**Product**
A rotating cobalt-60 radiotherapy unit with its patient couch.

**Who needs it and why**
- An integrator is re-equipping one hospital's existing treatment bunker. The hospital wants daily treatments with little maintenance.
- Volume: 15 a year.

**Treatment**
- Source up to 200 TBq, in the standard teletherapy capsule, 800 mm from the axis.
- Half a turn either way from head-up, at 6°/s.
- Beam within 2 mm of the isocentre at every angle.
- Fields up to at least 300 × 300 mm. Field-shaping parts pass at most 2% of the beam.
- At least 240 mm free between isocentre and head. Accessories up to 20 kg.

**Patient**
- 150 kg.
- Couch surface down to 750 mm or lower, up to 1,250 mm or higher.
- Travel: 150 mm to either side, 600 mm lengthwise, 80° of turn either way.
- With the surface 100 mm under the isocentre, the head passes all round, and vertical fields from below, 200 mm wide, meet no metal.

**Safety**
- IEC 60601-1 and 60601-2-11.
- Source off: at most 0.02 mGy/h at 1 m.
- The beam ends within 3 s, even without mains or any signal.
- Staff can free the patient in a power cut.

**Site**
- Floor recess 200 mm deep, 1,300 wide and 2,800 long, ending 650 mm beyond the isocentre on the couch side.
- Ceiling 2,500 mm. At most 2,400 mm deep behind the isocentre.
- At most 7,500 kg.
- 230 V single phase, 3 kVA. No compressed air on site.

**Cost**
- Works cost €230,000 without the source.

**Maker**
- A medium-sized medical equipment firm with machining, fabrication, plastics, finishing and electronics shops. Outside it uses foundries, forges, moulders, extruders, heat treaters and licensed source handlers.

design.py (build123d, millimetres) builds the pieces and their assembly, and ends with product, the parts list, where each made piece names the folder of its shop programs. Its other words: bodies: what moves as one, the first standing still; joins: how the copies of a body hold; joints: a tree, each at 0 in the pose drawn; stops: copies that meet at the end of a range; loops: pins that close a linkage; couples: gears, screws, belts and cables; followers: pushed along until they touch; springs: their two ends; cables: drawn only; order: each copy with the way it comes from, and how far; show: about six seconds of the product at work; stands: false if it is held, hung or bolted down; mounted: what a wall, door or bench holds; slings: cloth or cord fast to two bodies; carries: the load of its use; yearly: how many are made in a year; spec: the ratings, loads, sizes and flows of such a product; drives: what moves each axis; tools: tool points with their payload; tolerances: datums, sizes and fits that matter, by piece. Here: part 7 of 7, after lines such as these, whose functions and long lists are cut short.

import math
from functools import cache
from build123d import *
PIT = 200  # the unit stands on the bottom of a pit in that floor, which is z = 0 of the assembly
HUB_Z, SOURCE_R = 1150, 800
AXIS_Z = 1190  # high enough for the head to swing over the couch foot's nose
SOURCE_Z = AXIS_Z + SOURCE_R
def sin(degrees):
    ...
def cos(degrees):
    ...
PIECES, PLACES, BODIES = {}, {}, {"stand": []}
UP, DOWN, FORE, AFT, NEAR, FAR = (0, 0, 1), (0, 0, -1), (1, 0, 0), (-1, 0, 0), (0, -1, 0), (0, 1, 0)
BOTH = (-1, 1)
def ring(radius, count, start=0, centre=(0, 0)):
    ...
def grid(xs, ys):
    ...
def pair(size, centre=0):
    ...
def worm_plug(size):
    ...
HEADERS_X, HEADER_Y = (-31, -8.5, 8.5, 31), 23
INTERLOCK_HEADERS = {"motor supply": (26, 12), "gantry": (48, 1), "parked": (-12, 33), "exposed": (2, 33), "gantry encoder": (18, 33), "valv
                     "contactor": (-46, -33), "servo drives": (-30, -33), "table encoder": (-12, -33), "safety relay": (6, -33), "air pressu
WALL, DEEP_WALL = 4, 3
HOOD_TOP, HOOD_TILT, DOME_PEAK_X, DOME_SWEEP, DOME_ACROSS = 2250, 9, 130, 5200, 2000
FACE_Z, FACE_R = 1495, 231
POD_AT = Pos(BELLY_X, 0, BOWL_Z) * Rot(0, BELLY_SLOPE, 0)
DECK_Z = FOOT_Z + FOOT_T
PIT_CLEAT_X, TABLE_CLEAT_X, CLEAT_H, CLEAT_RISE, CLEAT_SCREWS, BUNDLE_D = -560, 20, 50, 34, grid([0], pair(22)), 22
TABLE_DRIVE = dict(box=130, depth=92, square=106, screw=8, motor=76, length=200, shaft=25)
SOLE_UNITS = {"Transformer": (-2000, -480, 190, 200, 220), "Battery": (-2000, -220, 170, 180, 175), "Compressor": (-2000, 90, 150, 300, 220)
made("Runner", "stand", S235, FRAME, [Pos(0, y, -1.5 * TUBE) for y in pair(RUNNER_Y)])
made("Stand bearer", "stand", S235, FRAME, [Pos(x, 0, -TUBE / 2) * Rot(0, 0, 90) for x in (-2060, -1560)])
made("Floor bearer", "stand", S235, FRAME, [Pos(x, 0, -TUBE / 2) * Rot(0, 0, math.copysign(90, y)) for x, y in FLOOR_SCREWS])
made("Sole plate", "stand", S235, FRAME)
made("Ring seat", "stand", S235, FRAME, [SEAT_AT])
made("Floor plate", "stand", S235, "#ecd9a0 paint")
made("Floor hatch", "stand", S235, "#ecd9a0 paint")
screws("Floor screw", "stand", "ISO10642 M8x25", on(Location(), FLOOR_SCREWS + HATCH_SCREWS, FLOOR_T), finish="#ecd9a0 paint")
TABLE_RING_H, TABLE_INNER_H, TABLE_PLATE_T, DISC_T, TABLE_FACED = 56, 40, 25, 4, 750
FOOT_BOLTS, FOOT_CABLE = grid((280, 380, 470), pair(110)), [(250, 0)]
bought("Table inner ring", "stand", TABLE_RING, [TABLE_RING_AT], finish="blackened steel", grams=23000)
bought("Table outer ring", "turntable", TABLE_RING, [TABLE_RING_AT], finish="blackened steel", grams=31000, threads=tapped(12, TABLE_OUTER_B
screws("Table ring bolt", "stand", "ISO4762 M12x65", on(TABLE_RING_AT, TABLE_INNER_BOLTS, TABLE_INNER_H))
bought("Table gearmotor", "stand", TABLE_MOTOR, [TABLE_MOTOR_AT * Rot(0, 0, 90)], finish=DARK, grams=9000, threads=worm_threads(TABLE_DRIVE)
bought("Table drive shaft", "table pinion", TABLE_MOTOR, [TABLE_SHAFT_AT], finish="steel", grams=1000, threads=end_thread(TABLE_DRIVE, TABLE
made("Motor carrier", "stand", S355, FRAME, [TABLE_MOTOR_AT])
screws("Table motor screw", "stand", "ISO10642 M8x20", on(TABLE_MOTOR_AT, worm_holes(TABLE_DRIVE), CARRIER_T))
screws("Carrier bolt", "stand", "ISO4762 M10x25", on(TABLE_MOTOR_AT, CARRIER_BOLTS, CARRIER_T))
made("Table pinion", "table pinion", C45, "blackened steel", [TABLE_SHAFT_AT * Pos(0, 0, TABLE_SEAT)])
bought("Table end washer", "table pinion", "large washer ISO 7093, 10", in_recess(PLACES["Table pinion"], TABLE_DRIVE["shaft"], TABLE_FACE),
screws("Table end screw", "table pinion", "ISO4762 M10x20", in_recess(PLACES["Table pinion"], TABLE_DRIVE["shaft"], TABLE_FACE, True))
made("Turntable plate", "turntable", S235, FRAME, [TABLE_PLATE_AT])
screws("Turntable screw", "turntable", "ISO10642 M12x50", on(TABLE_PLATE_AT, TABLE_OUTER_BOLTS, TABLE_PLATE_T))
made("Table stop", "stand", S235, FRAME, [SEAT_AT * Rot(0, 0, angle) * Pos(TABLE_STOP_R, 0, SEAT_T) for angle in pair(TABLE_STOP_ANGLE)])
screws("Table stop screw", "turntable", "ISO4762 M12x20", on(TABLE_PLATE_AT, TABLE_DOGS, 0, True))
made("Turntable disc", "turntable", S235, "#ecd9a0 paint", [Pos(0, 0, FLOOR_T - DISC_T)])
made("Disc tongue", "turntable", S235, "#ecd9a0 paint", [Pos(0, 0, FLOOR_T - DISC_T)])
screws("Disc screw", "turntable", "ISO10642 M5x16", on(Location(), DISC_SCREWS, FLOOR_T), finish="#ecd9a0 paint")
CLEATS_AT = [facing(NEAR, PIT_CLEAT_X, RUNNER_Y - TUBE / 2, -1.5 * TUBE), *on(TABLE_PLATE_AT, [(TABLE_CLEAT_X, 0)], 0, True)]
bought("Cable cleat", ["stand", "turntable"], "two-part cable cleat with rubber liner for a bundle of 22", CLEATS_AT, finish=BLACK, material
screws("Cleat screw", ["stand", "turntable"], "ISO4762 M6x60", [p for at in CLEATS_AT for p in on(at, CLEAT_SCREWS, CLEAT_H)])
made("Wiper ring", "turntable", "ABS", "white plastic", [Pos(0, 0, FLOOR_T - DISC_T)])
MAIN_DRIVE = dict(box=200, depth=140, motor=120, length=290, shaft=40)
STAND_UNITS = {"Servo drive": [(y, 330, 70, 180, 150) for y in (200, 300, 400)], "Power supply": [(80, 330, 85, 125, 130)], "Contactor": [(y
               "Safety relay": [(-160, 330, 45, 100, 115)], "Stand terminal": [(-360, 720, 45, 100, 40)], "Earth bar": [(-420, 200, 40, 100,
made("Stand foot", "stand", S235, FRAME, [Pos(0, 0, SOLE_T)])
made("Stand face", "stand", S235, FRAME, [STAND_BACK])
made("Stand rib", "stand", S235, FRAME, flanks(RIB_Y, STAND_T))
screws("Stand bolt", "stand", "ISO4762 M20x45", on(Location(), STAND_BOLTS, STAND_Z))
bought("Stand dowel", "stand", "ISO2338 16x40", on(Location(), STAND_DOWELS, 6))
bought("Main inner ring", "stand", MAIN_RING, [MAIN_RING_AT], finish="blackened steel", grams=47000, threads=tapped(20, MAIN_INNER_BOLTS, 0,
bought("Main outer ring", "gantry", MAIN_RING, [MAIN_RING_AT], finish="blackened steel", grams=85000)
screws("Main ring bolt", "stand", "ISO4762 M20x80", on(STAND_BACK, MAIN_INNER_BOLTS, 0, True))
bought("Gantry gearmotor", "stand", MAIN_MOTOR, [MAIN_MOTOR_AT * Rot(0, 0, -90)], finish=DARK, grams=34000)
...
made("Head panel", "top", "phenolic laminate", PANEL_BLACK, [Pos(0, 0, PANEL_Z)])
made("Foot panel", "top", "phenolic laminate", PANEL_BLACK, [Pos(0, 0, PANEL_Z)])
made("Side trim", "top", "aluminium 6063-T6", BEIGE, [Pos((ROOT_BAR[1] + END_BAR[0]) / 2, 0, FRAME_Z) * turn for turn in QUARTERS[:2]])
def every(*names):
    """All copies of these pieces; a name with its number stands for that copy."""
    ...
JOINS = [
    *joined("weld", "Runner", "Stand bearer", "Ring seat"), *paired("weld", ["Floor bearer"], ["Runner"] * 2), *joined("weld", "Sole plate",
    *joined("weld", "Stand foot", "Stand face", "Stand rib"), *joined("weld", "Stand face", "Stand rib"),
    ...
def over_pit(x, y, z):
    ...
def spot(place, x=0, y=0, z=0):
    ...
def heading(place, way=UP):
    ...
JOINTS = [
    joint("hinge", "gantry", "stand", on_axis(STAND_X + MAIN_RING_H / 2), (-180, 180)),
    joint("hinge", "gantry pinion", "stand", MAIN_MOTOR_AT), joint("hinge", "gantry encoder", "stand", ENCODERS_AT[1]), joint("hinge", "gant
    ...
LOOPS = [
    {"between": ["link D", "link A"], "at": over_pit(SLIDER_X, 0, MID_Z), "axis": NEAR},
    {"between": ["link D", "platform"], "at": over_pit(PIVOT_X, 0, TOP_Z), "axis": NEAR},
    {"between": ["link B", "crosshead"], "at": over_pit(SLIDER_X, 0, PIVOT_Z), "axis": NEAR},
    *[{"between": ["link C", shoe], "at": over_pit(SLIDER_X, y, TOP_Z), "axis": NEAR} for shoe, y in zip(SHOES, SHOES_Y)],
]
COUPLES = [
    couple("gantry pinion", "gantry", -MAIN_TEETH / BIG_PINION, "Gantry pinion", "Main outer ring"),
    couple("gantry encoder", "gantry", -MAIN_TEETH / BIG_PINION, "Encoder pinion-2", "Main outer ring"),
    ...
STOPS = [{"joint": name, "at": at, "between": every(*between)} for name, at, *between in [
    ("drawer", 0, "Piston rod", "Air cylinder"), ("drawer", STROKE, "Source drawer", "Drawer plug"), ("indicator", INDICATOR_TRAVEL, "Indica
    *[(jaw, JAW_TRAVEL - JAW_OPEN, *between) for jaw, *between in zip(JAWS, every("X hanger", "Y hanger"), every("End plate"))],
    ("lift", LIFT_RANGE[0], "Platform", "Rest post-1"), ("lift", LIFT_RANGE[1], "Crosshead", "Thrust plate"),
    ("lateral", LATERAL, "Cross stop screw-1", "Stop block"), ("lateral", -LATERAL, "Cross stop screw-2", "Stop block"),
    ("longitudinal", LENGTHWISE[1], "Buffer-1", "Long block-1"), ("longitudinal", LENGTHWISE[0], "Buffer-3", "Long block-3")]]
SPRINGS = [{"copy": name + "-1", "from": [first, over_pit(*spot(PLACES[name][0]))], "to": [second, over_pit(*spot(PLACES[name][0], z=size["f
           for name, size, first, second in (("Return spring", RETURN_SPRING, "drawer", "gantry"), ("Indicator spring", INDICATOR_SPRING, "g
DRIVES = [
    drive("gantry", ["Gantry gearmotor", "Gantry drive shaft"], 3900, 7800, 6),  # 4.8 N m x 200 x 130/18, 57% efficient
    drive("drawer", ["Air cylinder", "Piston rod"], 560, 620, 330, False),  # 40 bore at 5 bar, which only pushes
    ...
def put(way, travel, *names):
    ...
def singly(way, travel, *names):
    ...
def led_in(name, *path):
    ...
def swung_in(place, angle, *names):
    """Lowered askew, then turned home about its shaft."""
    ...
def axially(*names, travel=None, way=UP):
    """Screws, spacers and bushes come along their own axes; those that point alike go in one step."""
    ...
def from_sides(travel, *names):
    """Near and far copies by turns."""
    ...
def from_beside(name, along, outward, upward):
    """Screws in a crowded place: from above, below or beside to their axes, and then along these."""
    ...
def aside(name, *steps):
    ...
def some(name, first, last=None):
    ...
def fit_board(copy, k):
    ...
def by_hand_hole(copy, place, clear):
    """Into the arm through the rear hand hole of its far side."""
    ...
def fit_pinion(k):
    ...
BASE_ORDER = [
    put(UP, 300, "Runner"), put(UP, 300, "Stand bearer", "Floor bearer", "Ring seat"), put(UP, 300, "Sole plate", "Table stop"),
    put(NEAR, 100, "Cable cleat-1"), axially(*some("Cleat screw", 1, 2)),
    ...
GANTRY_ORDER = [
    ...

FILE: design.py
    put(AFT, 400, "Tail plate"), axially("Tail bolt"), put(AFT, 100, "Tail stud"), singly(AFT, 400, "Tail weight"), axially("Tail nut", travel=60),
    aside("head shell", singly(UP, 400, "Head sole", "Head housing"), singly(AFT, 700, "Bulkhead", "Safe tube", "Shield core"), put(FORE, 35, "Core dowel", "Diamond dowel-1"), axially("Core screw"), put(AFT, 700, "Head flange"),
          put(UP, 100, "Safe cap"), axially("Safe cap screw")),
    aside("source drive", put(FORE, 100, "Air cylinder", "Piston rod"), put(FORE, 100, "Cylinder flange"), axially("Port restrictor", "Cylinder screw", "Rod nut", "Striker washer", "Rod clevis", travel=150)),
    aside("head", singly(FORE, 1100, "@head shell", "Head lead", "Head nose"), axially("Head nose screw"), singly(FORE, 1100, "Guide tube", "Guide collar"), axially("Collar screw", "Guide screw"),
          put(AFT, 200, "Cylinder mount"), axially("Mount screw"), led_in("@source drive", (-3, 0, 0), (0, 0, -300)), axially("Cylinder flange screw"),
          put(UP, 100, "Indicator finger"), singly(FORE, 1100, "Indicator rod", "Indicator spring", "Indicator collar"), axially("Indicator screw"),
          put(DOWN, 100, "Projector bracket"), axially("Bracket screw"), put(NEAR, 100, "Distance projector"), axially("Projector screw")),
    put(FORE, 800, "@head"), from_beside("Head bolt", 55, 400, 0),
    aside("drawer", put(FORE, 100, "Source drawer"), put(AFT, 100, "Wear ring-1"), put(FORE, 100, "Wear ring-2"), singly(UP, 100, "Source capsule", "Capsule clip")),
    put(FORE, 1100, "@drawer"), from_sides(300, "Clevis pin", "Clevis clip"),
    aside("plug", put(FORE, 100, "Drawer plug"), put(AFT, 40, "Clocking pin")), singly(FORE, 700, "Return spring", "@plug"), axially("Plug screw"),
    axially("Small grommet-1", travel=60), swung_in(COLLIMATOR_MOTOR_AT, -30, "Collimator gearmotor", "Collimator drive shaft"), axially("Collimator motor screw"),
    *[by_hand_hole(copy, at, 60) for copy, at in zip(every("Source valve", "Arm terminal"), ARM_UNITS_AT)], axially("Valve screw"),
    axially(*some("Board spacer", 1, 4)), by_hand_hole("Axis board-1", BOARDS_AT[0], 60), axially(*some("Board screw", 1, 4)),
    put(DOWN, 200, "Primary collimator"), axially("Primary screw"), put(DOWN, 200, "Collimator inner ring", "Collimator outer ring"), axially("Collimator ring bolt", travel=300), fit_pinion(1),
    *[aside(jaw, put(UP, 100, f"Jaw-{k}"), axially(*some("Jaw bush", 4 * k - 3, 4 * k), travel=40), put(heading(QUARTERS[k - 1], FORE), 200, every("X hanger", "Y hanger")[k - 1]),
            axially(*some("Hanger screw", 2 * k - 1, 2 * k)), put(heading(QUARTERS[k - 1], AFT), 200, f"Jaw nut-{k}"), axially(*some("Jaw nut screw", 2 * k - 1, 2 * k)),
            put(heading(QUARTERS[k - 1], AFT), 100, f"Trimmer-{k}"), axially(*some("Trimmer screw", 2 * k - 1, 2 * k))) for k, jaw in enumerate(JAWS, 1)],
    *[aside(jaw + " drive", put(UP, 100, f"End plate-{k}"), put(heading(QUARTERS[k - 1], FORE), 200, f"Jaw gearmotor-{k}", f"Jaw lead screw-{k}"),
            axially(*some("Jaw motor screw", 4 * k - 3, 4 * k))) for k, jaw in enumerate(JAWS, 1)],
    aside("collimator plate", put(UP, 100, "Collimator plate"), put(DOWN, 100, "Field lamp"), axially("Lamp screw", "Small grommet-2", travel=40)),
    aside("collimator", put(UP, 100, "Jaw rod"), *[put(heading(turn, FORE), 300, "@" + jaw + part) for part in ("", " drive") for jaw, turn in zip(JAWS, QUARTERS)],
          put(UP, 100, "@collimator plate"), axially("End plate screw", "Rod screw"), put(DOWN, 300, "Face post"), axially("Post screw"), put(UP, 100, "Field mirror", "Slip ring"), axially("Mirror screw", "Slip ring screw"),
          fit_board("Axis board-2", 2), fit_board("Axis board-3", 3)),
    put(DOWN, 300, "@collimator"), axially("Collimator plate screw", travel=400), put(heading(BRUSH_TURN, FORE), 200, "Brush block", "Brush wire"), axially("Brush screw"),
]
COVER_ORDER = [
    axially("Front spacer", "Cheek spacer", "Band spacer", "Bowl spacer"), led_in("Front cover", (58, 0, 0), (0, 0, -400), (0, -1200, 0)), axially("Front screw", "Bezel spacer"),
    aside("hood", from_sides(100, "Near band", "Far band"), put(NEAR, 100, *some("Band pad", 1, 3)), put(FAR, 100, *some("Band pad", 4, 6)), put(UP, 600, "Hood"), singly(DOWN, 600, "Rear hood rib", "Front hood rib")),
    put(UP, 700, "@hood"), from_beside("Rib screw", 25, 50, -600), axially("Band screw", "Hood screw"),
    aside("pod", put(DOWN, 100, "Pod"), axially("Pod bridge", "Pod window", travel=120)),
    aside("bowl", put(UP, 100, "Head bowl"), put(heading(POD_AT, DOWN), 200, "@pod"), axially("Pod screw")), put(DOWN, 520, "@bowl"), axially("Bowl screw"),
    singly(DOWN, 200, "Collimator cover", "Cross hair window", "Rim guard", "Accessory rail"), axially("Accessory rail screw", "Tray plunger", travel=40),
    put(DOWN, 100, "Rail block", "Rail guard"), put(DOWN, 100, "Rail tie"), axially("Rail block screw", "Rail tie screw"),
    *[led_in(copy, (0, 0, -2), (0, side * 300, 0)) for copy, side in zip(every("Column band"), BOTH)], from_sides(300, "Cheek strip", "Column cheek"), axially("Cheek screw"),
    axially("Low shell pad", "High shell pad", travel=100),
    aside("shell", put(FORE, 100, "Counterweight shell"), put(DOWN, 200, "Laser housing"), put(FORE, 100, "Back pointer")), put(FORE, 600, "@shell"), axially("Low shell screw", "High shell screw"),
    aside("display", put(FORE, 100, "Display bezel"), put(AFT, 200, "Hub display", "Beam lamp", "Hub laser"), singly(FORE, 100, "Fascia", "Lamp lens", "Port trim")),
    put(FORE, 200, "@display"), axially("Bezel screw"),
    from_sides(500, "@Near cabinet side", "@Far cabinet side"), put(UP, 500, "@Cabinet roof"), axially("Cabinet screw"),
    put(UP, 300, "@Partition cap"), from_sides(900, "Partition back-2", "Partition back-1"), axially("Wing screw"),
    put(NEAR, 100, "Mains inlet", "Main switch", "Console socket"), axially("Socket screw"), put(AFT, 100, "@Cabinet back"), axially("Door screw"),
]
COUCH_ORDER = [
    aside("foot", singly(UP, 300, "Foot sole", "Thrust plate", "Thrust rib", "Rest post", "Nose rib"), from_sides(100, "Foot flank"), put(FORE, 100, "Foot heel"), put(UP, 300, "Bellows frame")),
    put(UP, 200, "Foot pad"), put(UP, 200, "@foot"), axially("Foot bolt", "Foot grommet", "Earth lug-8", "Earth screw-2", travel=400), axially("Heel plug", "Lowering switch", "Button nut-6", travel=35),
    *[aside(f"link {k}", put(UP, 100, f"Scissor link-{k}"), axially(*some("Link bush", 2 * k - 1, 2 * k), travel=40)) for k in range(1, 9)],
    *[aside(f"track {k}", put(UP, 100, copy), axially(f"Link bush-{16 + k}", travel=40)) for k, copy in enumerate(every("Lower track", "Upper track"), 1)],
    aside("thrust bearing", put(UP, 100, "Thrust bearing", "Thrust inner ring")),
    aside("screw brake", put(UP, 100, "Screw brake", "Brake hub"), put(FORE, 100, "Brake plate"), axially("Brake screw")),
    aside("scissor", put(UP, 100, "Crosshead", "Long shaft", "Short shaft", *PINNED_SHAFTS), axially("Trunnion", travel=150), put(FORE, 400, "Ball screw", "Ball nut"), axially("Ball nut screw", travel=200),
          *[led_in(name, (-150, 0, 0), (0, 0, 800)) for name in ("@thrust bearing", "Lock nut")], put(FAR, 300, "Screw key"),
          *[led_in(name, (-150, 0, 0), (0, 0, 800)) for name in ("Coupling hub-2", "Coupling spider")], put(FAR, 300, "Coupling screw-2"),
          axially(*some("Distance sleeve", 1, 2), *some("Distance sleeve", 5, 6), travel=100), from_sides(100, "@link 3", "@link 4", "@link 7", "@link 8"), axially(*some("Shim ring", 1, 16), travel=100),
          from_sides(100, "@link 1", "@link 2", "@link 5", "@link 6"), axially(*some("Distance sleeve", 3, 4), *some("Distance sleeve", 7, 8), *some("Shim ring", 17, 24), "Lower shoe", "Upper shoe", "Link screw", "Link pin", travel=100),
          from_sides(100, "@track 1", "@track 2"), axially(*some("Circlip", 1, 2), *some("Circlip", 7, 16), travel=40), put(FORE, 100, "@screw brake")),
    put(UP, 400, "@scissor"), axially("Lower track bolt", "Track dowel", *some("Upright bolt", 3, 4)), from_beside("Thrust screw", 220, 0, 800), from_sides(100, "@track 3", "@track 4"), axially(*some("Circlip", 3, 6), travel=40),
    aside("lift motor", put(UP, 100, "Lift gearmotor", "Lift drive shaft"), put(FORE, 100, "Motor plate"), axially("Lift motor screw", "Coupling hub-1", "Coupling screw-1", travel=80)),
    led_in("@lift motor", (-19, 0, 0), *[(0, 0, 65), (-32, 0, 0), (0, 0, 140), (32, 0, 0), (0, 0, 70)] * 2, (0, 0, 300)),  # it weaves between the shafts
    *[led_in(copy, (0, 0, 90), (80, 0, 0), (0, 0, 700)) for copy in some("Upright bolt", 1, 2)],
    *[led_in(copy, (MID_X - at.position.X, 0, MID_Z - at.position.Z), (0, -600, 0)) for copy, at in zip(some("Link brace", 1, 2), BRACES_AT)], put(UP, 300, "Link brace-3"), axially("Brace screw", "Brace dowel"),
    axially("Cowl pad", travel=60), put(AFT, 300, "Nose deck"), axially("Nose screw"), put(UP, 800, "Foot cowl"), axially("Cowl screw"), singly(UP, 700, "Bellows"),
    aside("platform", put(UP, 100, "Platform"),
          put(UP, 150, "Cross gearmotor", "Cross drive shaft"), put(UP, 100, "Stop block"), axially("Cross motor screw", "Stop block screw"), axially("Grommet-4", travel=60), fit_pinion(2)),
    put(UP, 200, "@platform"), axially("Platform screw"),
    aside("skirt", put(UP, 100, "Lift skirt"), put(UP, 200, "Skirt block")), put(UP, 300, "@skirt"), axially("Skirt screw", "Lid spacer", "Lid foot", travel=120), put(UP, 200, "Skirt lid"), axially("Skirt lid screw"),
    aside("deck", put(UP, 100, "Carriage deck"), put(UP, 100, "Long block"), axially("Long block screw"), put(DOWN, 100, "Long gearmotor", "Long drive shaft"), axially("Long motor screw"), fit_pinion(3)),
    aside("carriage", put(UP, 100, "Carriage floor"), put(UP, 100, "Carriage web"), axially("Web screw"), put(DOWN, 100, "Cross rail"), axially(*some("Grommet", 5, 6), travel=150), axially("Cross rail screw"),
          put(NEAR, 400, "Cross block"), put(DOWN, 100, "Riser"), axially("Cross block screw", travel=100)),
    put(UP, 300, "@carriage"), axially("Riser bolt", travel=300), fit_board("Axis board-4", 4),
    led_in("Cross rack", (8, 0, 0), (0, -600, 0)), axially("Cross rack screw", "Cross stop screw", travel=200), put(UP, 200, "@deck"), axially("Deck screw"),
    aside("carriage cover", put(UP, 100, "Carriage cover"), axially("Stop button", "Float button", *some("Button nut", 1, 5), "Couch readout", "Keypad", "Safety edge", travel=50)), put(UP, 300, "@carriage cover"), axially("Carriage cover screw"),
    aside("top", put(UP, 100, "Near member", "Far member"), singly(FORE, 100, "End bar", "Foot bracket"), singly(AFT, 100, "Root bar", "Window beam", "Head bar", "Head bracket"),
          singly(UP, 100, "Cross bar", "Window ledge", "Window sheet", "Window cross", "Window pane"), axially("Window screw"), from_sides(100, "Side trim-2", "Side trim-1"), singly(UP, 100, "Head panel", "Foot panel"),
          put(DOWN, 100, "Long rack", "Buffer"), axially("Long rack screw")),
    put(FORE, 1200, "Long rail"), put(UP, 150, "@top"), axially("Long rail screw"), put(UP, 100, "Main panel"), axially("Panel screw"),
]
# The turntable's drive and covers go in last, the way that they come out for service: with the couch in place.
PIT_ORDER = [
    aside("table drive", put(UP, 100, "Table gearmotor", "Table drive shaft"), put(UP, 100, "Motor carrier"), axially("Table motor screw"), put(UP, 100, "Table pinion"), axially("Table end washer", "Table end screw", travel=60)),
    led_in("@table drive", (-250, 0, 0), (0, 0, 200), (0, -1200, 0)), axially("Carrier bolt", travel=400), put(UP, 30, "Floor hatch"), axially(*some("Floor screw", 5, 8)),
    led_in("Turntable disc", (0, 0, DISC_T + 0.5), (-420, 0, 0), (0, -1400, 0)), axially("Disc screw"),
]


# ---------------------------------------------------------------- Cables and hoses
def cable(d, *way, finish="black rubber"):
    """way: the name of a body, then the points that it carries, and so on."""
    stations = []
    for item in way:
        if isinstance(item, str):
            body = item
            continue
        point = Vector(*item)
        if stations and stations[-1][0] == body and (run := point - stations[-1][1]).length > 22 * d:  # long runs are tied straight
            stations += [(body, point - run + run.normalized() * 7 * d), (body, point - run.normalized() * 7 * d)]
        stations.append((body, point))
    steps = [(b - a).normalized() for (_, a), (_, b) in zip(stations, stations[1:])]
    ways = [(a + b).normalized() for a, b in zip(steps[:1] + steps, steps + steps[-1:])]
    return {"d": d, "finish": finish, "through": [[body, over_pit(*p), [round(v, 3) for v in w]] for (body, p), w in zip(stations, ways)]}


def lead(name, at, way=UP, k=0, clear=25):
    """A plug on a piece, and a point clear of it."""
    return [spot(PLACES[name][k], *(Vector(at) + Vector(way) * run)) for run in (0, clear)]


def terminal(name, slot=0, k=0):
    return lead(name, (slot, 0, (SOLE_UNITS.get(name) or STAND_UNITS[name][k])[4]), k=k, clear=35)


def behind(name, slot=0):
    return lead(name, (slot, 0, -18), DOWN, clear=35)


def motor_plug(name, size, k=0, clear=25):
    return lead(name, worm_plug(size), FAR, k, clear)[::-1]


AXIS_HEADERS = dict(zip(["motor 1", "in", "readout 1", "sense", "readout 2", "lamp", "motor 2", "onward"], grid(HEADERS_X, pair(HEADER_Y))))


def header(name, k):
    return lead("Axis board", (*AXIS_HEADERS[name], 9), k=k, clear=10 if k else 40)


def valve(port, k):
    return lead("Source valve", (VALVE_PORTS[port], 0, VALVE_H), k=k)


def arm_terminal(way):
    return lead("Arm terminal", (11 * way - 33, 0, 30), clear=35)


def interlock(name):
    return lead("Interlock board", (*INTERLOCK_HEADERS[name], 9), clear=40)


def winding_loop(k):
    """From the tie post, two turns and a third in its channel of the cassette, which half a turn either way draws in to 170 or lets out to 270; then through the tail tube and the drum."""
    x, end = WINDINGS[k][0], -900 - WINDINGS[k][1]
    at = lambda r, a: (x, r * sin(a), AXIS_Z - r * cos(a))
    turn = [at(250 - 4 * n, -60 + (end + 60) * n / 20) for n in range(20)]
    y, rise = [(-35, 40), (35, 10), (0, -10)][k]
    return ["stand", at(380, -32), at(317, -42), *turn[:10], "gantry", *turn[10:], at(183, end + 15), at(162, end + 2), *(at(r, end) for r in (142, 120, 95)), (-1600, y, AXIS_Z + rise), (-1340, y, AXIS_Z + rise)]


def into_pit(y, rise=0):
    return [(-1760, y, 135 + rise), (-1620, y, 125 + rise), (-1480, y, 80 + rise), (-1400 + rise, y, rise - 40)]


BUNDLE = {"lift": (4.5, 0), "harness": (-5.7, 0), "lowering": (-2, 7.2), "stop": (-2.5, -6.5), "earth": (2, -8.5)}  # side by side: y and rise


def through_pit(name):
    """From the cabinet to the cleat on the runner; in a slack bow, clear of all edges, to the cleat on the turntable's axis; and from there, turning with it, up into the foot."""
    y, rise = BUNDLE[name]
    (_, side, low), (_, _, high), hole = *(spot(at, z=CLEAT_RISE) for at in CLEATS_AT), FOOT_CABLE[0][0]
    moved = lambda *points: [(u, v + y, w + rise) for u, v, w in points]
    return [*into_pit(y, rise), *moved((-1250, 110, low), (-950, side, low), (PIT_CLEAT_X - 40, side, low), (PIT_CLEAT_X + 40, side, low), (-330, 205, -160), (-190, 140, -160), (-145, 40, -115)),
            "turntable", *moved((-80, 0, high - 8), (TABLE_CLEAT_X - 45, 0, high), (TABLE_CLEAT_X - 20, 0, high), (hole - 75, 0, high), (hole - 45, 0, high)),
            (hole - 13 - 0.7 * rise, y, high + 13 + 0.7 * rise), (hole - rise, y, 0), (hole - rise, y, DECK_Z - 5), (hole + 13 - 0.7 * rise, y, DECK_Z + 28 + 0.7 * rise), (hole + 60, y, DECK_Z + 40 + rise)]


def carriage_loop(start_y, far_x, x, y):
    """A flat loop under the carriage floor, long enough for the sideways travel, then up through a grommet."""
    z, middle = FLOOR_Z - 15, (start_y + y) / 2
    return [(740, start_y, z), (far_x - 45, start_y - 6, z), (far_x, middle, z), "carriage", (far_x - 45, y + 6, z), (x + 25, y, z), (x, y, FLOOR_Z - 1), (x, y, FLOOR_Z + 30)]


def up_the_lift(name, aside):
    """From the cabinet along the scissor's links, round the far middle shaft and over the braces to the carriage."""
    beside = lambda link, y, *points: [spot(LINK_PLANES[link], along, off, -y) for along, off in points]
    way = [(450, -60, 85), (515, -75, 135), "link A", *beside("link A", -75, (170, 0), (LINK / 2, 32), (LINK - 130, -25), (LINK - 20, -38), (LINK + 30, -22)),
           "link D", *beside("link D", -60, (-22, -28), (60, -36), (LINK / 2, -36)), *beside("link D", -35, (LINK / 2 + 110, -40)),
           "platform", *[(*PLATFORM_CABLE[0], PLATFORM_Z + rise) for rise in (-25, 0, 18, 40)], *carriage_loop(-25, 925, *CARRIAGE_CABLES[0]), (620, 50, 860)]
    return through_pit(name) + [item if isinstance(item, str) else (item[0], item[1] + aside, item[2]) for item in way]


AIR = "#2f6fc0 plastic"
NECK_Y, NECK_Z = NECK_CABLES[0][0], SOURCE_Z + NECK_CABLES[0][1]
UP_THE_ARM = [(-1230, -100, 1640), (-1100, -170, 1730), (-700, NECK_Y, NECK_Z), (-590, NECK_Y, NECK_Z), (-500, NECK_Y, NECK_Z), (-400, -215, 1895), (-310, -230, 1950), (-240, -230, 1965)]
CYLINDER_PORT_X, CYLINDER_SENSORS_X = CYLINDER_X + PORT_Z, [CYLINDER_X + z for z in CYLINDER_SENSORS]
GUARD_Z = FACE_Z + 14


def up_the_arm(aside, rise):
    return [(x, y + aside, z + rise) for x, y, z in UP_THE_ARM]


def to_brushes(aside):
    return [(SOLE_CABLE[0] + aside, SOLE_CABLE[1], HEAD_SOLE_Z + rise) for rise in (65, 30, 0)]


def from_slip_ring(aside):
    return [(COLLIMATOR_CABLE[0] + aside, COLLIMATOR_CABLE[1], COLLIMATOR_Z + rise) for rise in (COLLIMATOR_T, 0, -12)]

# 230 V, 13 A: inlet -> main switch and breaker -> isolating transformer -> compressor, 24 V supply and two contactors in series.
#   Two poles of these feed three servo drives (12 A peak): gantry, turntable and lift, each by one hybrid cable for motor, earth, brakes and encoders.
#   Earth: inlet -> earth bar on the stand -> transformer, six panels, pit frame and couch foot, each by its own wire.
# 24 V, 20 A: supply with battery -> interlock board, by two feeds.
#   Logic, always on, fused at 5 A: safety relay, sensors, ring encoders, the servo drives' logic, console socket, and the axis boards' controllers, lamps and displays.
#   Motors, through the third pole of both contactors: the only feed of the axis boards' bridges and brakes. Each motor is limited to 2.7 A.
#     10 A (4.5 A used), gantry harness: head board (collimator motor; first sensor at each end of the cylinder; projector; hub display with its lasers) and, by the slip ring, two collimator boards (two jaw motors each; field lamp).
#     7.5 A (3.8 A used), couch harness: couch board (both slide motors with their brakes; keypad and readouts on the bus; the keypad's enable key on an input).
#   Each of these seven motors tells its absolute position on the bus; the like boards' other sockets stay free.
#   Safety cable, 12 cores from the stand's terminal to the arm's, with no bus or controller in it: both valves, the touch guards, and the second sensor at each end of the cylinder.
#     Both timers read these sensors, and end the exposure if they differ from the first pair. The parked sensor's break contact lights the beam lamp.
# Stop loop, two channels: safety relay -> main switch's auxiliary contacts -> console -> gantry limit switch -> three touch guards -> four stop buttons -> safety edge.
#   Any break drops both contactors and both source valves: all ten motors lose their power, the brakes fall in and the spring parks the source.
# Rescue, on the battery and past the stop loop: while the float button is held (0.7 A of the logic feed), both slides' clutches are open and the top is pushed by hand.
#   While the lowering key is held (2.6 A, on its own fused lead), both lift brakes are off and the couch sinks against the servo's dynamic brake, at 5 mm/s from the treatment height and 20 mm/s near 800.
# Air, 5 bar: compressor -> receiver -> winding hose -> valve 1 -> valve 2 -> piston. The hose only feeds: both valves ride in the arm, and copper pipe joins them to the cylinder.
#   Each has its own timer on the interlock board; either one vents the cylinder there when its coil or its lead is dead. The receiver's low-pressure switch lies in the feed of both.
EARTH = "#6aa832 plastic"
EARTH_WAYS = [[(-1880, -450, 210), (-1880, -595, 215)], [(-1885, -380, 200), (-1885, 595, 215)], [(-1885, -450, 150), (-1885, -560, 135)], [(-1890, -380, 130), (-1890, 560, 130)],
              [(-1690, -485, 400), (-1690, -485, 1560), (-1735, -575, 1780)], [(-1880, -350, 300)], [(-1880, -350, 100)], [*through_pit("earth"), (390, -25, 60), (390, -55, 48)]]
CABLES = [
    cable(10, "stand", *behind("Mains inlet"), *behind("Main switch", -7)[::-1]), cable(10, "stand", *behind("Main switch", 7), *terminal("Transformer", -8)[::-1]),
    cable(4, "stand", *behind("Mains inlet", -9), (-1890, -440, 290), *terminal("Earth bar", 9)[::-1], finish=EARTH),
    cable(4, "stand", *terminal("Transformer", 12), *terminal("Earth bar", 9)[::-1], finish=EARTH),
    *[cable(4, "stand", *terminal("Earth bar", 6 - 2 * k), *way, *lead("Earth lug", (20, 0, 3), FORE, k, 15)[::-1], finish=EARTH) for k, way in enumerate(EARTH_WAYS)],
    cable(9, "stand", *terminal("Transformer", 8), (-1900, -250, 360), *terminal("Contactor", 10)[::-1]),
    cable(7, "stand", *terminal("Transformer"), (-1920, -200, 400), *terminal("Power supply", 20)[::-1]),
    cable(7, "stand", *terminal("Transformer"), (-2000, -200, 340), *terminal("Compressor", -20)[::-1]),
    cable(9, "stand", *terminal("Contactor", -10), *terminal("Contactor", 10, 1)[::-1]),
    *[cable(8, "stand", *terminal("Contactor", -10, 1), (-1870, 60, 300 - 12 * k), *terminal("Servo drive", 15, k)[::-1]) for k in range(3)],
    cable(5, "stand", *interlock("servo drives"), (-1840, -120, 420), (-1860, 120, 420), *terminal("Servo drive")[::-1]),
    *[cable(5, "stand", *terminal("Servo drive", 0, k), *terminal("Servo drive", 0, k + 1)[::-1]) for k in range(2)],
    cable(7, "stand", *terminal("Power supply"), (-1930, -100, 300), *terminal("Battery")[::-1]),
    cable(7, "stand", *terminal("Power supply", -20), (-1830, -100, 440), *interlock("supply")[::-1]),
    cable(7, "stand", *terminal("Power supply", -10), (-1840, -20, 350), *terminal("Contactor", 5)[::-1]), cable(7, "stand", *terminal("Contactor", -5, 1), (-1810, -130, 420), *interlock("motor supply")[::-1]),
    cable(4, "stand", *terminal("Safety relay", 10), (-1790, -230, 330), *interlock("safety relay")[::-1]), cable(4, "stand", *terminal("Safety relay", -10), (-1830, -90, 310), *terminal("Contactor", 0, 1)[::-1]),
    *[cable(4, "stand", *terminal("Safety relay", 5), (-1900, -350, 380), *behind(name, slot)[::-1]) for name, slot in (("Main switch", 0), ("Console socket", 8))],
    cable(4, "stand", *terminal("Air receiver"), (-1870, 100, 480), (-1800, -230, 400), *interlock("air pressure")[::-1]),
    cable(5, "stand", *terminal("Contactor"), (-1800, -160, 260), (-1760, -280, 300), *interlock("contactor")[::-1]),
    cable(8, "stand", *behind("Console socket"), (-1880, -380, 400), *interlock("console")[::-1]),
    *[cable(4, "stand", *terminal("Stand terminal", 5 * k - 12), (-1760, -330 + 10 * k, 560), *interlock(name)[::-1]) for k, name in enumerate(("valve 2", "valve 1", "exposed", "parked"))],
    cable(4, "stand", *terminal("Stand terminal", 8), (-1810, -280, 540), *terminal("Safety relay", -5)[::-1]),
    cable(6, "stand", *lead("Limit sensor", (0, 60, -85), FAR), (-1690, -455, 1300), (-1680, -460, 620), (-1780, -400, 480), (-1830, -230, 380), *terminal("Safety relay", -2)[::-1]),
    cable(6, "stand", *lead("Ring encoder", (0, 0, -85), DOWN, 1), (-1760, -80, 1620), (-1755, -380, 1480), (-1700, -475, 1150), (-1700, -475, 560), *interlock("gantry encoder")[::-1]),
    cable(12, "stand", *terminal("Servo drive", -15, 2), (-1810, 470, 480), (-1740, 480, 620), *motor_plug("Gantry gearmotor", MAIN_DRIVE)),
    cable(10, "stand", *terminal("Servo drive", -15, 1), (-1850, 120, 170), *into_pit(22), (-1250, 0, -130), *motor_plug("Table gearmotor", TABLE_DRIVE, clear=80)),
    cable(6, "stand", *interlock("table encoder"), *into_pit(-20), (-1250, -150, -185), (250, -150, -190), (385, -30, -190), *lead("Ring encoder", (0, 0, -85), DOWN, clear=15)[::-1]),
    cable(12, "stand", *terminal("Servo drive", -15), (-1850, 80, 190), *through_pit("lift"), (470, 60, 60), (570, 72, 56), (605, 72, 140), (612, 40, 195), *lead("Lift gearmotor", (0, 58, -190), FAR, clear=15)[::-1]),
    cable(6, "turntable", *lead("Lift gearmotor", (7, 58, -190), FAR, clear=15), (628, 55, 150), (645, 100, 90), (700, 108, 44), (1240, 108, 44), (1290, 135, 60), (1345, 138, 92), *lead("Lowering switch", (-4, 0, -30), DOWN, clear=12)[::-1]),
    cable(5, "turntable", *lead("Lowering switch", (0, 4, -30), DOWN, clear=12), (1348, 125, 112), *lead("Screw brake", (BRAKE_D / 2 - 3, 20, -8), FORE, clear=15)[::-1]),
    cable(5, "stand", *terminal("Battery", 20), (-1890, -110, 230), *through_pit("lowering"), (425, 60, 85), (450, 150, 85), (490, 190, 60), (1310, 190, 60), (1345, 172, 92), *lead("Lowering switch", (4, 0, -30), DOWN, clear=12)[::-1]),
    cable(8, "stand", *interlock("couch"), *up_the_lift("harness", -2), *header("in", 3)[::-1]),
    cable(4, "stand", *terminal("Safety relay"), (-1820, -60, 180), *up_the_lift("stop", 4), (430, -120, 850), *lead("Stop button", (0, 0, -30), DOWN)[::-1]),
    cable(7, "carriage", *header("motor 2", 3), (700, 20, 845), (1180, 0, 835), (1250, 30, 860), *motor_plug("Long gearmotor", SMALL_DRIVE)),
    cable(7, "platform", *motor_plug("Cross gearmotor", SMALL_DRIVE)[::-1], (712, 8, 760), *carriage_loop(-8, 880, *CARRIAGE_CABLES[1]), (620, -20, 865), *header("motor 1", 3)[::-1]),
    *[cable(4, "carriage", *lead("Stop button", (0, 0, -30), DOWN, a, 15), *via, *lead("Stop button", (0, 0, -30), DOWN, b, 15)[::-1])
      for a, b, via in ((0, 1, [(450, -190, 870), (1340, -190, 870)]), (1, 3, [(1400, 0, 880)]), (3, 2, [(1340, 190, 870), (450, 190, 870)]))],
    cable(4, "carriage", *lead("Stop button", (0, 0, -30), DOWN, 2), (400, 80, 880), *lead("Safety edge", (*SAFETY_EDGE_LEAD, -10), DOWN)[::-1]),
    *[cable(4, "carriage", *header(f"readout {k + 1}", 3), (540, side * 150, 875), *lead("Couch readout", (0, 0, -16), DOWN, k)[::-1]) for k, side in enumerate(BOTH)],
    *[cable(4, "carriage", *header(name, 3), (700, -100, 835), (1300, -60, 835), *lead("Keypad", (x, 0, -16), DOWN)[::-1]) for name, x in (("sense", -4), ("onward", 4))],
    cable(4, "carriage", *header("sense", 3), (700, -20, 830), (1300, -20, 830), (1370, 110, 838), *lead("Float button", (-4, 0, -30), DOWN, clear=15)[::-1]),
    cable(3, "carriage", *lead("Float button", (0, 4, -30), DOWN, clear=15), (1360, 110, 865), (1270, 70, 883), *motor_plug("Long gearmotor", SMALL_DRIVE)),
    cable(3, "platform", *motor_plug("Cross gearmotor", SMALL_DRIVE)[::-1], (712, 14, 760), *carriage_loop(-2, 870, CARRIAGE_CABLES[1][0], CARRIAGE_CABLES[1][1] - 4), (780, -10, 855), (1300, 0, 850), (1370, 120, 848), *lead("Float button", (4, 0, -30), DOWN, clear=15)[::-1]),
    cable(12, "stand", *interlock("gantry"), (-1720, -230, 640), *winding_loop(0), (-1250, -45, 1350), (-1250, -35, 1530), *header("in", 0)[::-1]),
    cable(10, "stand", *terminal("Stand terminal", 13), (-1760, -300, 730), (-1730, -210, 790), *winding_loop(1), (-1235, 70, 1350), (-1225, 100, 1580), *arm_terminal(0)[::-1]),
    cable(8, "stand", *terminal("Compressor", 20), (-1990, 250, 440), *terminal("Air receiver", -6)[::-1], finish=AIR),
    cable(10, "stand", *terminal("Air receiver", 6), (-1850, 100, 500), (-1770, -180, 580), *winding_loop(2), (-1190, 20, 1350), (-1150, 40, 1680), (-1060, 90, 1785), *valve("in", 0)[::-1], finish=AIR),
    cable(8, "gantry", *valve("out", 0), *valve("in", 1)[::-1], finish="copper"),
    cable(8, "gantry", *valve("out", 1), (CYLINDER_PORT_X, 25, DRAWER_Z - 115), *lead("Port restrictor", (0, 0, RESTRICTOR_H))[::-1], finish="copper"),
    *[cable(4, "gantry", *arm_terminal(6 - k), (-1110, 110 - 10 * k, 1710), (-1000, 110 - 10 * k, 1765), *valve("coil", k)[::-1]) for k in range(2)],
    *[cable(4, "gantry", *start, (-1200, side * 110, 1800), (sensor - 40, side * 110, DRAWER_Z - 40), *[(sensor, side * y, DRAWER_Z) for y in (70, 29)])
      for k, sensor in enumerate(CYLINDER_SENSORS_X) for side, start in zip(BOTH, (header("sense", 0), arm_terminal(4 - k)))],
    cable(6, "gantry", *header("motor 2", 0), *up_the_arm(0, 7), (-40, -215, 2010), (110, -235, 1985), (200, -230, 1950), (250, -200, 1915), *motor_plug("Collimator gearmotor", SMALL_DRIVE, clear=15)),
    cable(4, "gantry", *header("lamp", 0), *up_the_arm(0, -7)[:5], (-440, -175, 1825), (-420, -90, 1765), (-440, -12, 1725), *lead("Distance projector", (0, 0, -70), DOWN, clear=12)[::-1]),
    cable(5, "gantry", *header("readout 2", 0), (-1210, -70, 1450), (-1200, -80, 1120), (-1130, *HUB_CABLE[0]),
          (-1090, *HUB_CABLE[0]), (-1022, *HUB_CABLE[0]), spot(BEZEL_AT, 90, -102, WALL + 20)),

    cable(3, "gantry", spot(BEZEL_AT, 30, 102, 14), spot(BEZEL_AT, 28, 140, 24), spot(PLACES["Hub laser"][0], 10, 0, 22)),
    cable(3, "gantry", *arm_terminal(1), (-1200, 90, 1560), (-1170, -60, 1100), *[(x, HUB_CABLE[0][0], HUB_CABLE[0][1] - 6) for x in (-1130, -1090, -1022)], (-1006, -55, HUB_Z - LAMP_DROP + 10), spot(PLACES["Beam lamp"][0], 10, 0, 22)),
    cable(4, "gantry", spot(BEZEL_AT, 80, -102, WALL + 20), (-1022, *HUB_CABLE[0]), (-1070, -70, 960), (-1060, -20, 800), (-1020, 0, 680), (-1015, 0, 500), (-1070, 0, 402), (-1125, 0, 365), (-1140, 0, 335), (-1140, 0, 312), (-1125, 0, 297), (LASER_X - 55, 0, LASER_Z)),
    cable(5, "gantry", *header("onward", 0), *up_the_arm(3, 0), *to_brushes(2)),
    cable(4, "gantry", *arm_terminal(2), (-1190, 0, 1660), *up_the_arm(-3, 0)[1:], *to_brushes(-2.6)),
    cable(5, "collimator", *from_slip_ring(2), (-122, -232, UPPER_Z + 15), *header("in", 2)[::-1]),
    cable(4, "collimator", *from_slip_ring(-2.6), (-195, -125, 1600), (-212, -60, GUARD_Z), (-212, -15, GUARD_Z), (*RIM_GUARD_LEAD, FACE_Z + WALL)),
    *[cable(3, "collimator", (*start, FACE_Z + WALL), *[(*p, GUARD_Z) for p in way], (*end, FACE_Z + WALL))
      for start, end, way in zip(GUARD_LEADS, GUARD_LEADS[1:], ([(-200, -12), (-166, -48)], [(-150, -45), (-130, 100), (-100, 135), (100, 135), (145, 75)]))],
    cable(5, "collimator", *header("onward", 2), *[(x, y, UPPER_Z + 32) for x, y in ring(262, 12, -60)[:5]], *header("in", 1)[::-1]),
    *[cable(4, "collimator", *header("motor 1", board), spot(QUARTERS[k], 125, 225, UPPER_Z - 20), spot(QUARTERS[k], 220, 128, UPPER_Z - 10), *motor_plug("Jaw gearmotor", JAW_DRIVE, k, 8)) for k, board in ((0, 1), (1, 2))],
    *[cable(4, "collimator", *header("motor 2", k - 1), spot(QUARTERS[k], 245, 80, UPPER_Z - 50), *motor_plug("Jaw gearmotor", JAW_DRIVE, k, 8)) for k in (2, 3)],
    cable(3, "collimator", *header("lamp", 1), (115, 235, COLLIMATOR_Z - 10), (130, 190, COLLIMATOR_Z - 6), (135, 112, COLLIMATOR_Z - 6), *lead("Field lamp", (175, 14, -10), FAR)[::-1]),
]

TREATMENT_LIFT = 85  # the top 100 under the isocentre: the head passes all round; with the couch lower or aside the controller limits the gantry
product = {
    "name": "Rotating cobalt-60 radiotherapy unit with couch",
    "yearly": 15,
    "pieces": PIECES,
    "bodies": BODIES,
    "joins": JOINS,
    "joints": JOINTS,
    "loops": LOOPS,
    "couples": COUPLES,
    "stops": STOPS,
    "springs": SPRINGS,
    "followers": [{"joint": "indicator", "between": every("Indicator finger", "Striker washer"), "toward": 1}],
    "drives": DRIVES,
    "cables": CABLES,
    "slings": [[section, "turntable", "platform"] for section in every("Bellows")],
    "tools": [{"on": "Root bar-1", "at": over_pit(ROOT_BAR[0], 0, COUCH_Z), "payload_kg": 150}, {"on": "Collimator plate-1", "at": over_pit(0, 0, FACE_Z), "payload_kg": 20}],
    "carries": [{"on": every("Window pane", "Main panel"), "newtons": 1500}, {"on": every("Head panel"), "newtons": 500}, {"on": every("Foot panel"), "newtons": 500}],
    "order": [step for steps in BASE_ORDER + GANTRY_ORDER + COVER_ORDER + COUCH_ORDER + PIT_ORDER for step in steps],
    "stands": False,
    "mounted": every("Runner"),
    "tolerances": {"together": [["Sole plate", "Stand foot"], ["Foot sole", "Lower track"], ["Scissor link", "Link brace"]]},
    "show": [
        {"move": {"lift": -320, "longitudinal": 440}, "seconds": 1.2},
        {"move": {"lift": TREATMENT_LIFT, "longitudinal": 70, "lateral": 25}, "seconds": 1.2},
        {"move": {"gantry": -180, "collimator": 45, **{jaw: 30 for jaw in JAWS}}, "seconds": 1.6},
        {"move": {"drawer": STROKE}, "seconds": 0.4},
        {"move": {"gantry": 180}, "seconds": 2.8, "steady": True},
        {"move": {"drawer": 0}, "seconds": 0.4},
        {"move": {"gantry": 0, "collimator": -45}, "seconds": 1.4},
        {"move": {"turntable": 50, "lateral": -180, "longitudinal": -150}, "seconds": 1},
        {"move": {name: 0 for name in ["collimator", "turntable", "lift", "lateral", "longitudinal", *JAWS]}, "seconds": 1.2},
    ],
    "spec": {"grams": 5900000, "size": [None, None, HOOD_TOP + PIT], "volts": 230, "watts": 3000},
}
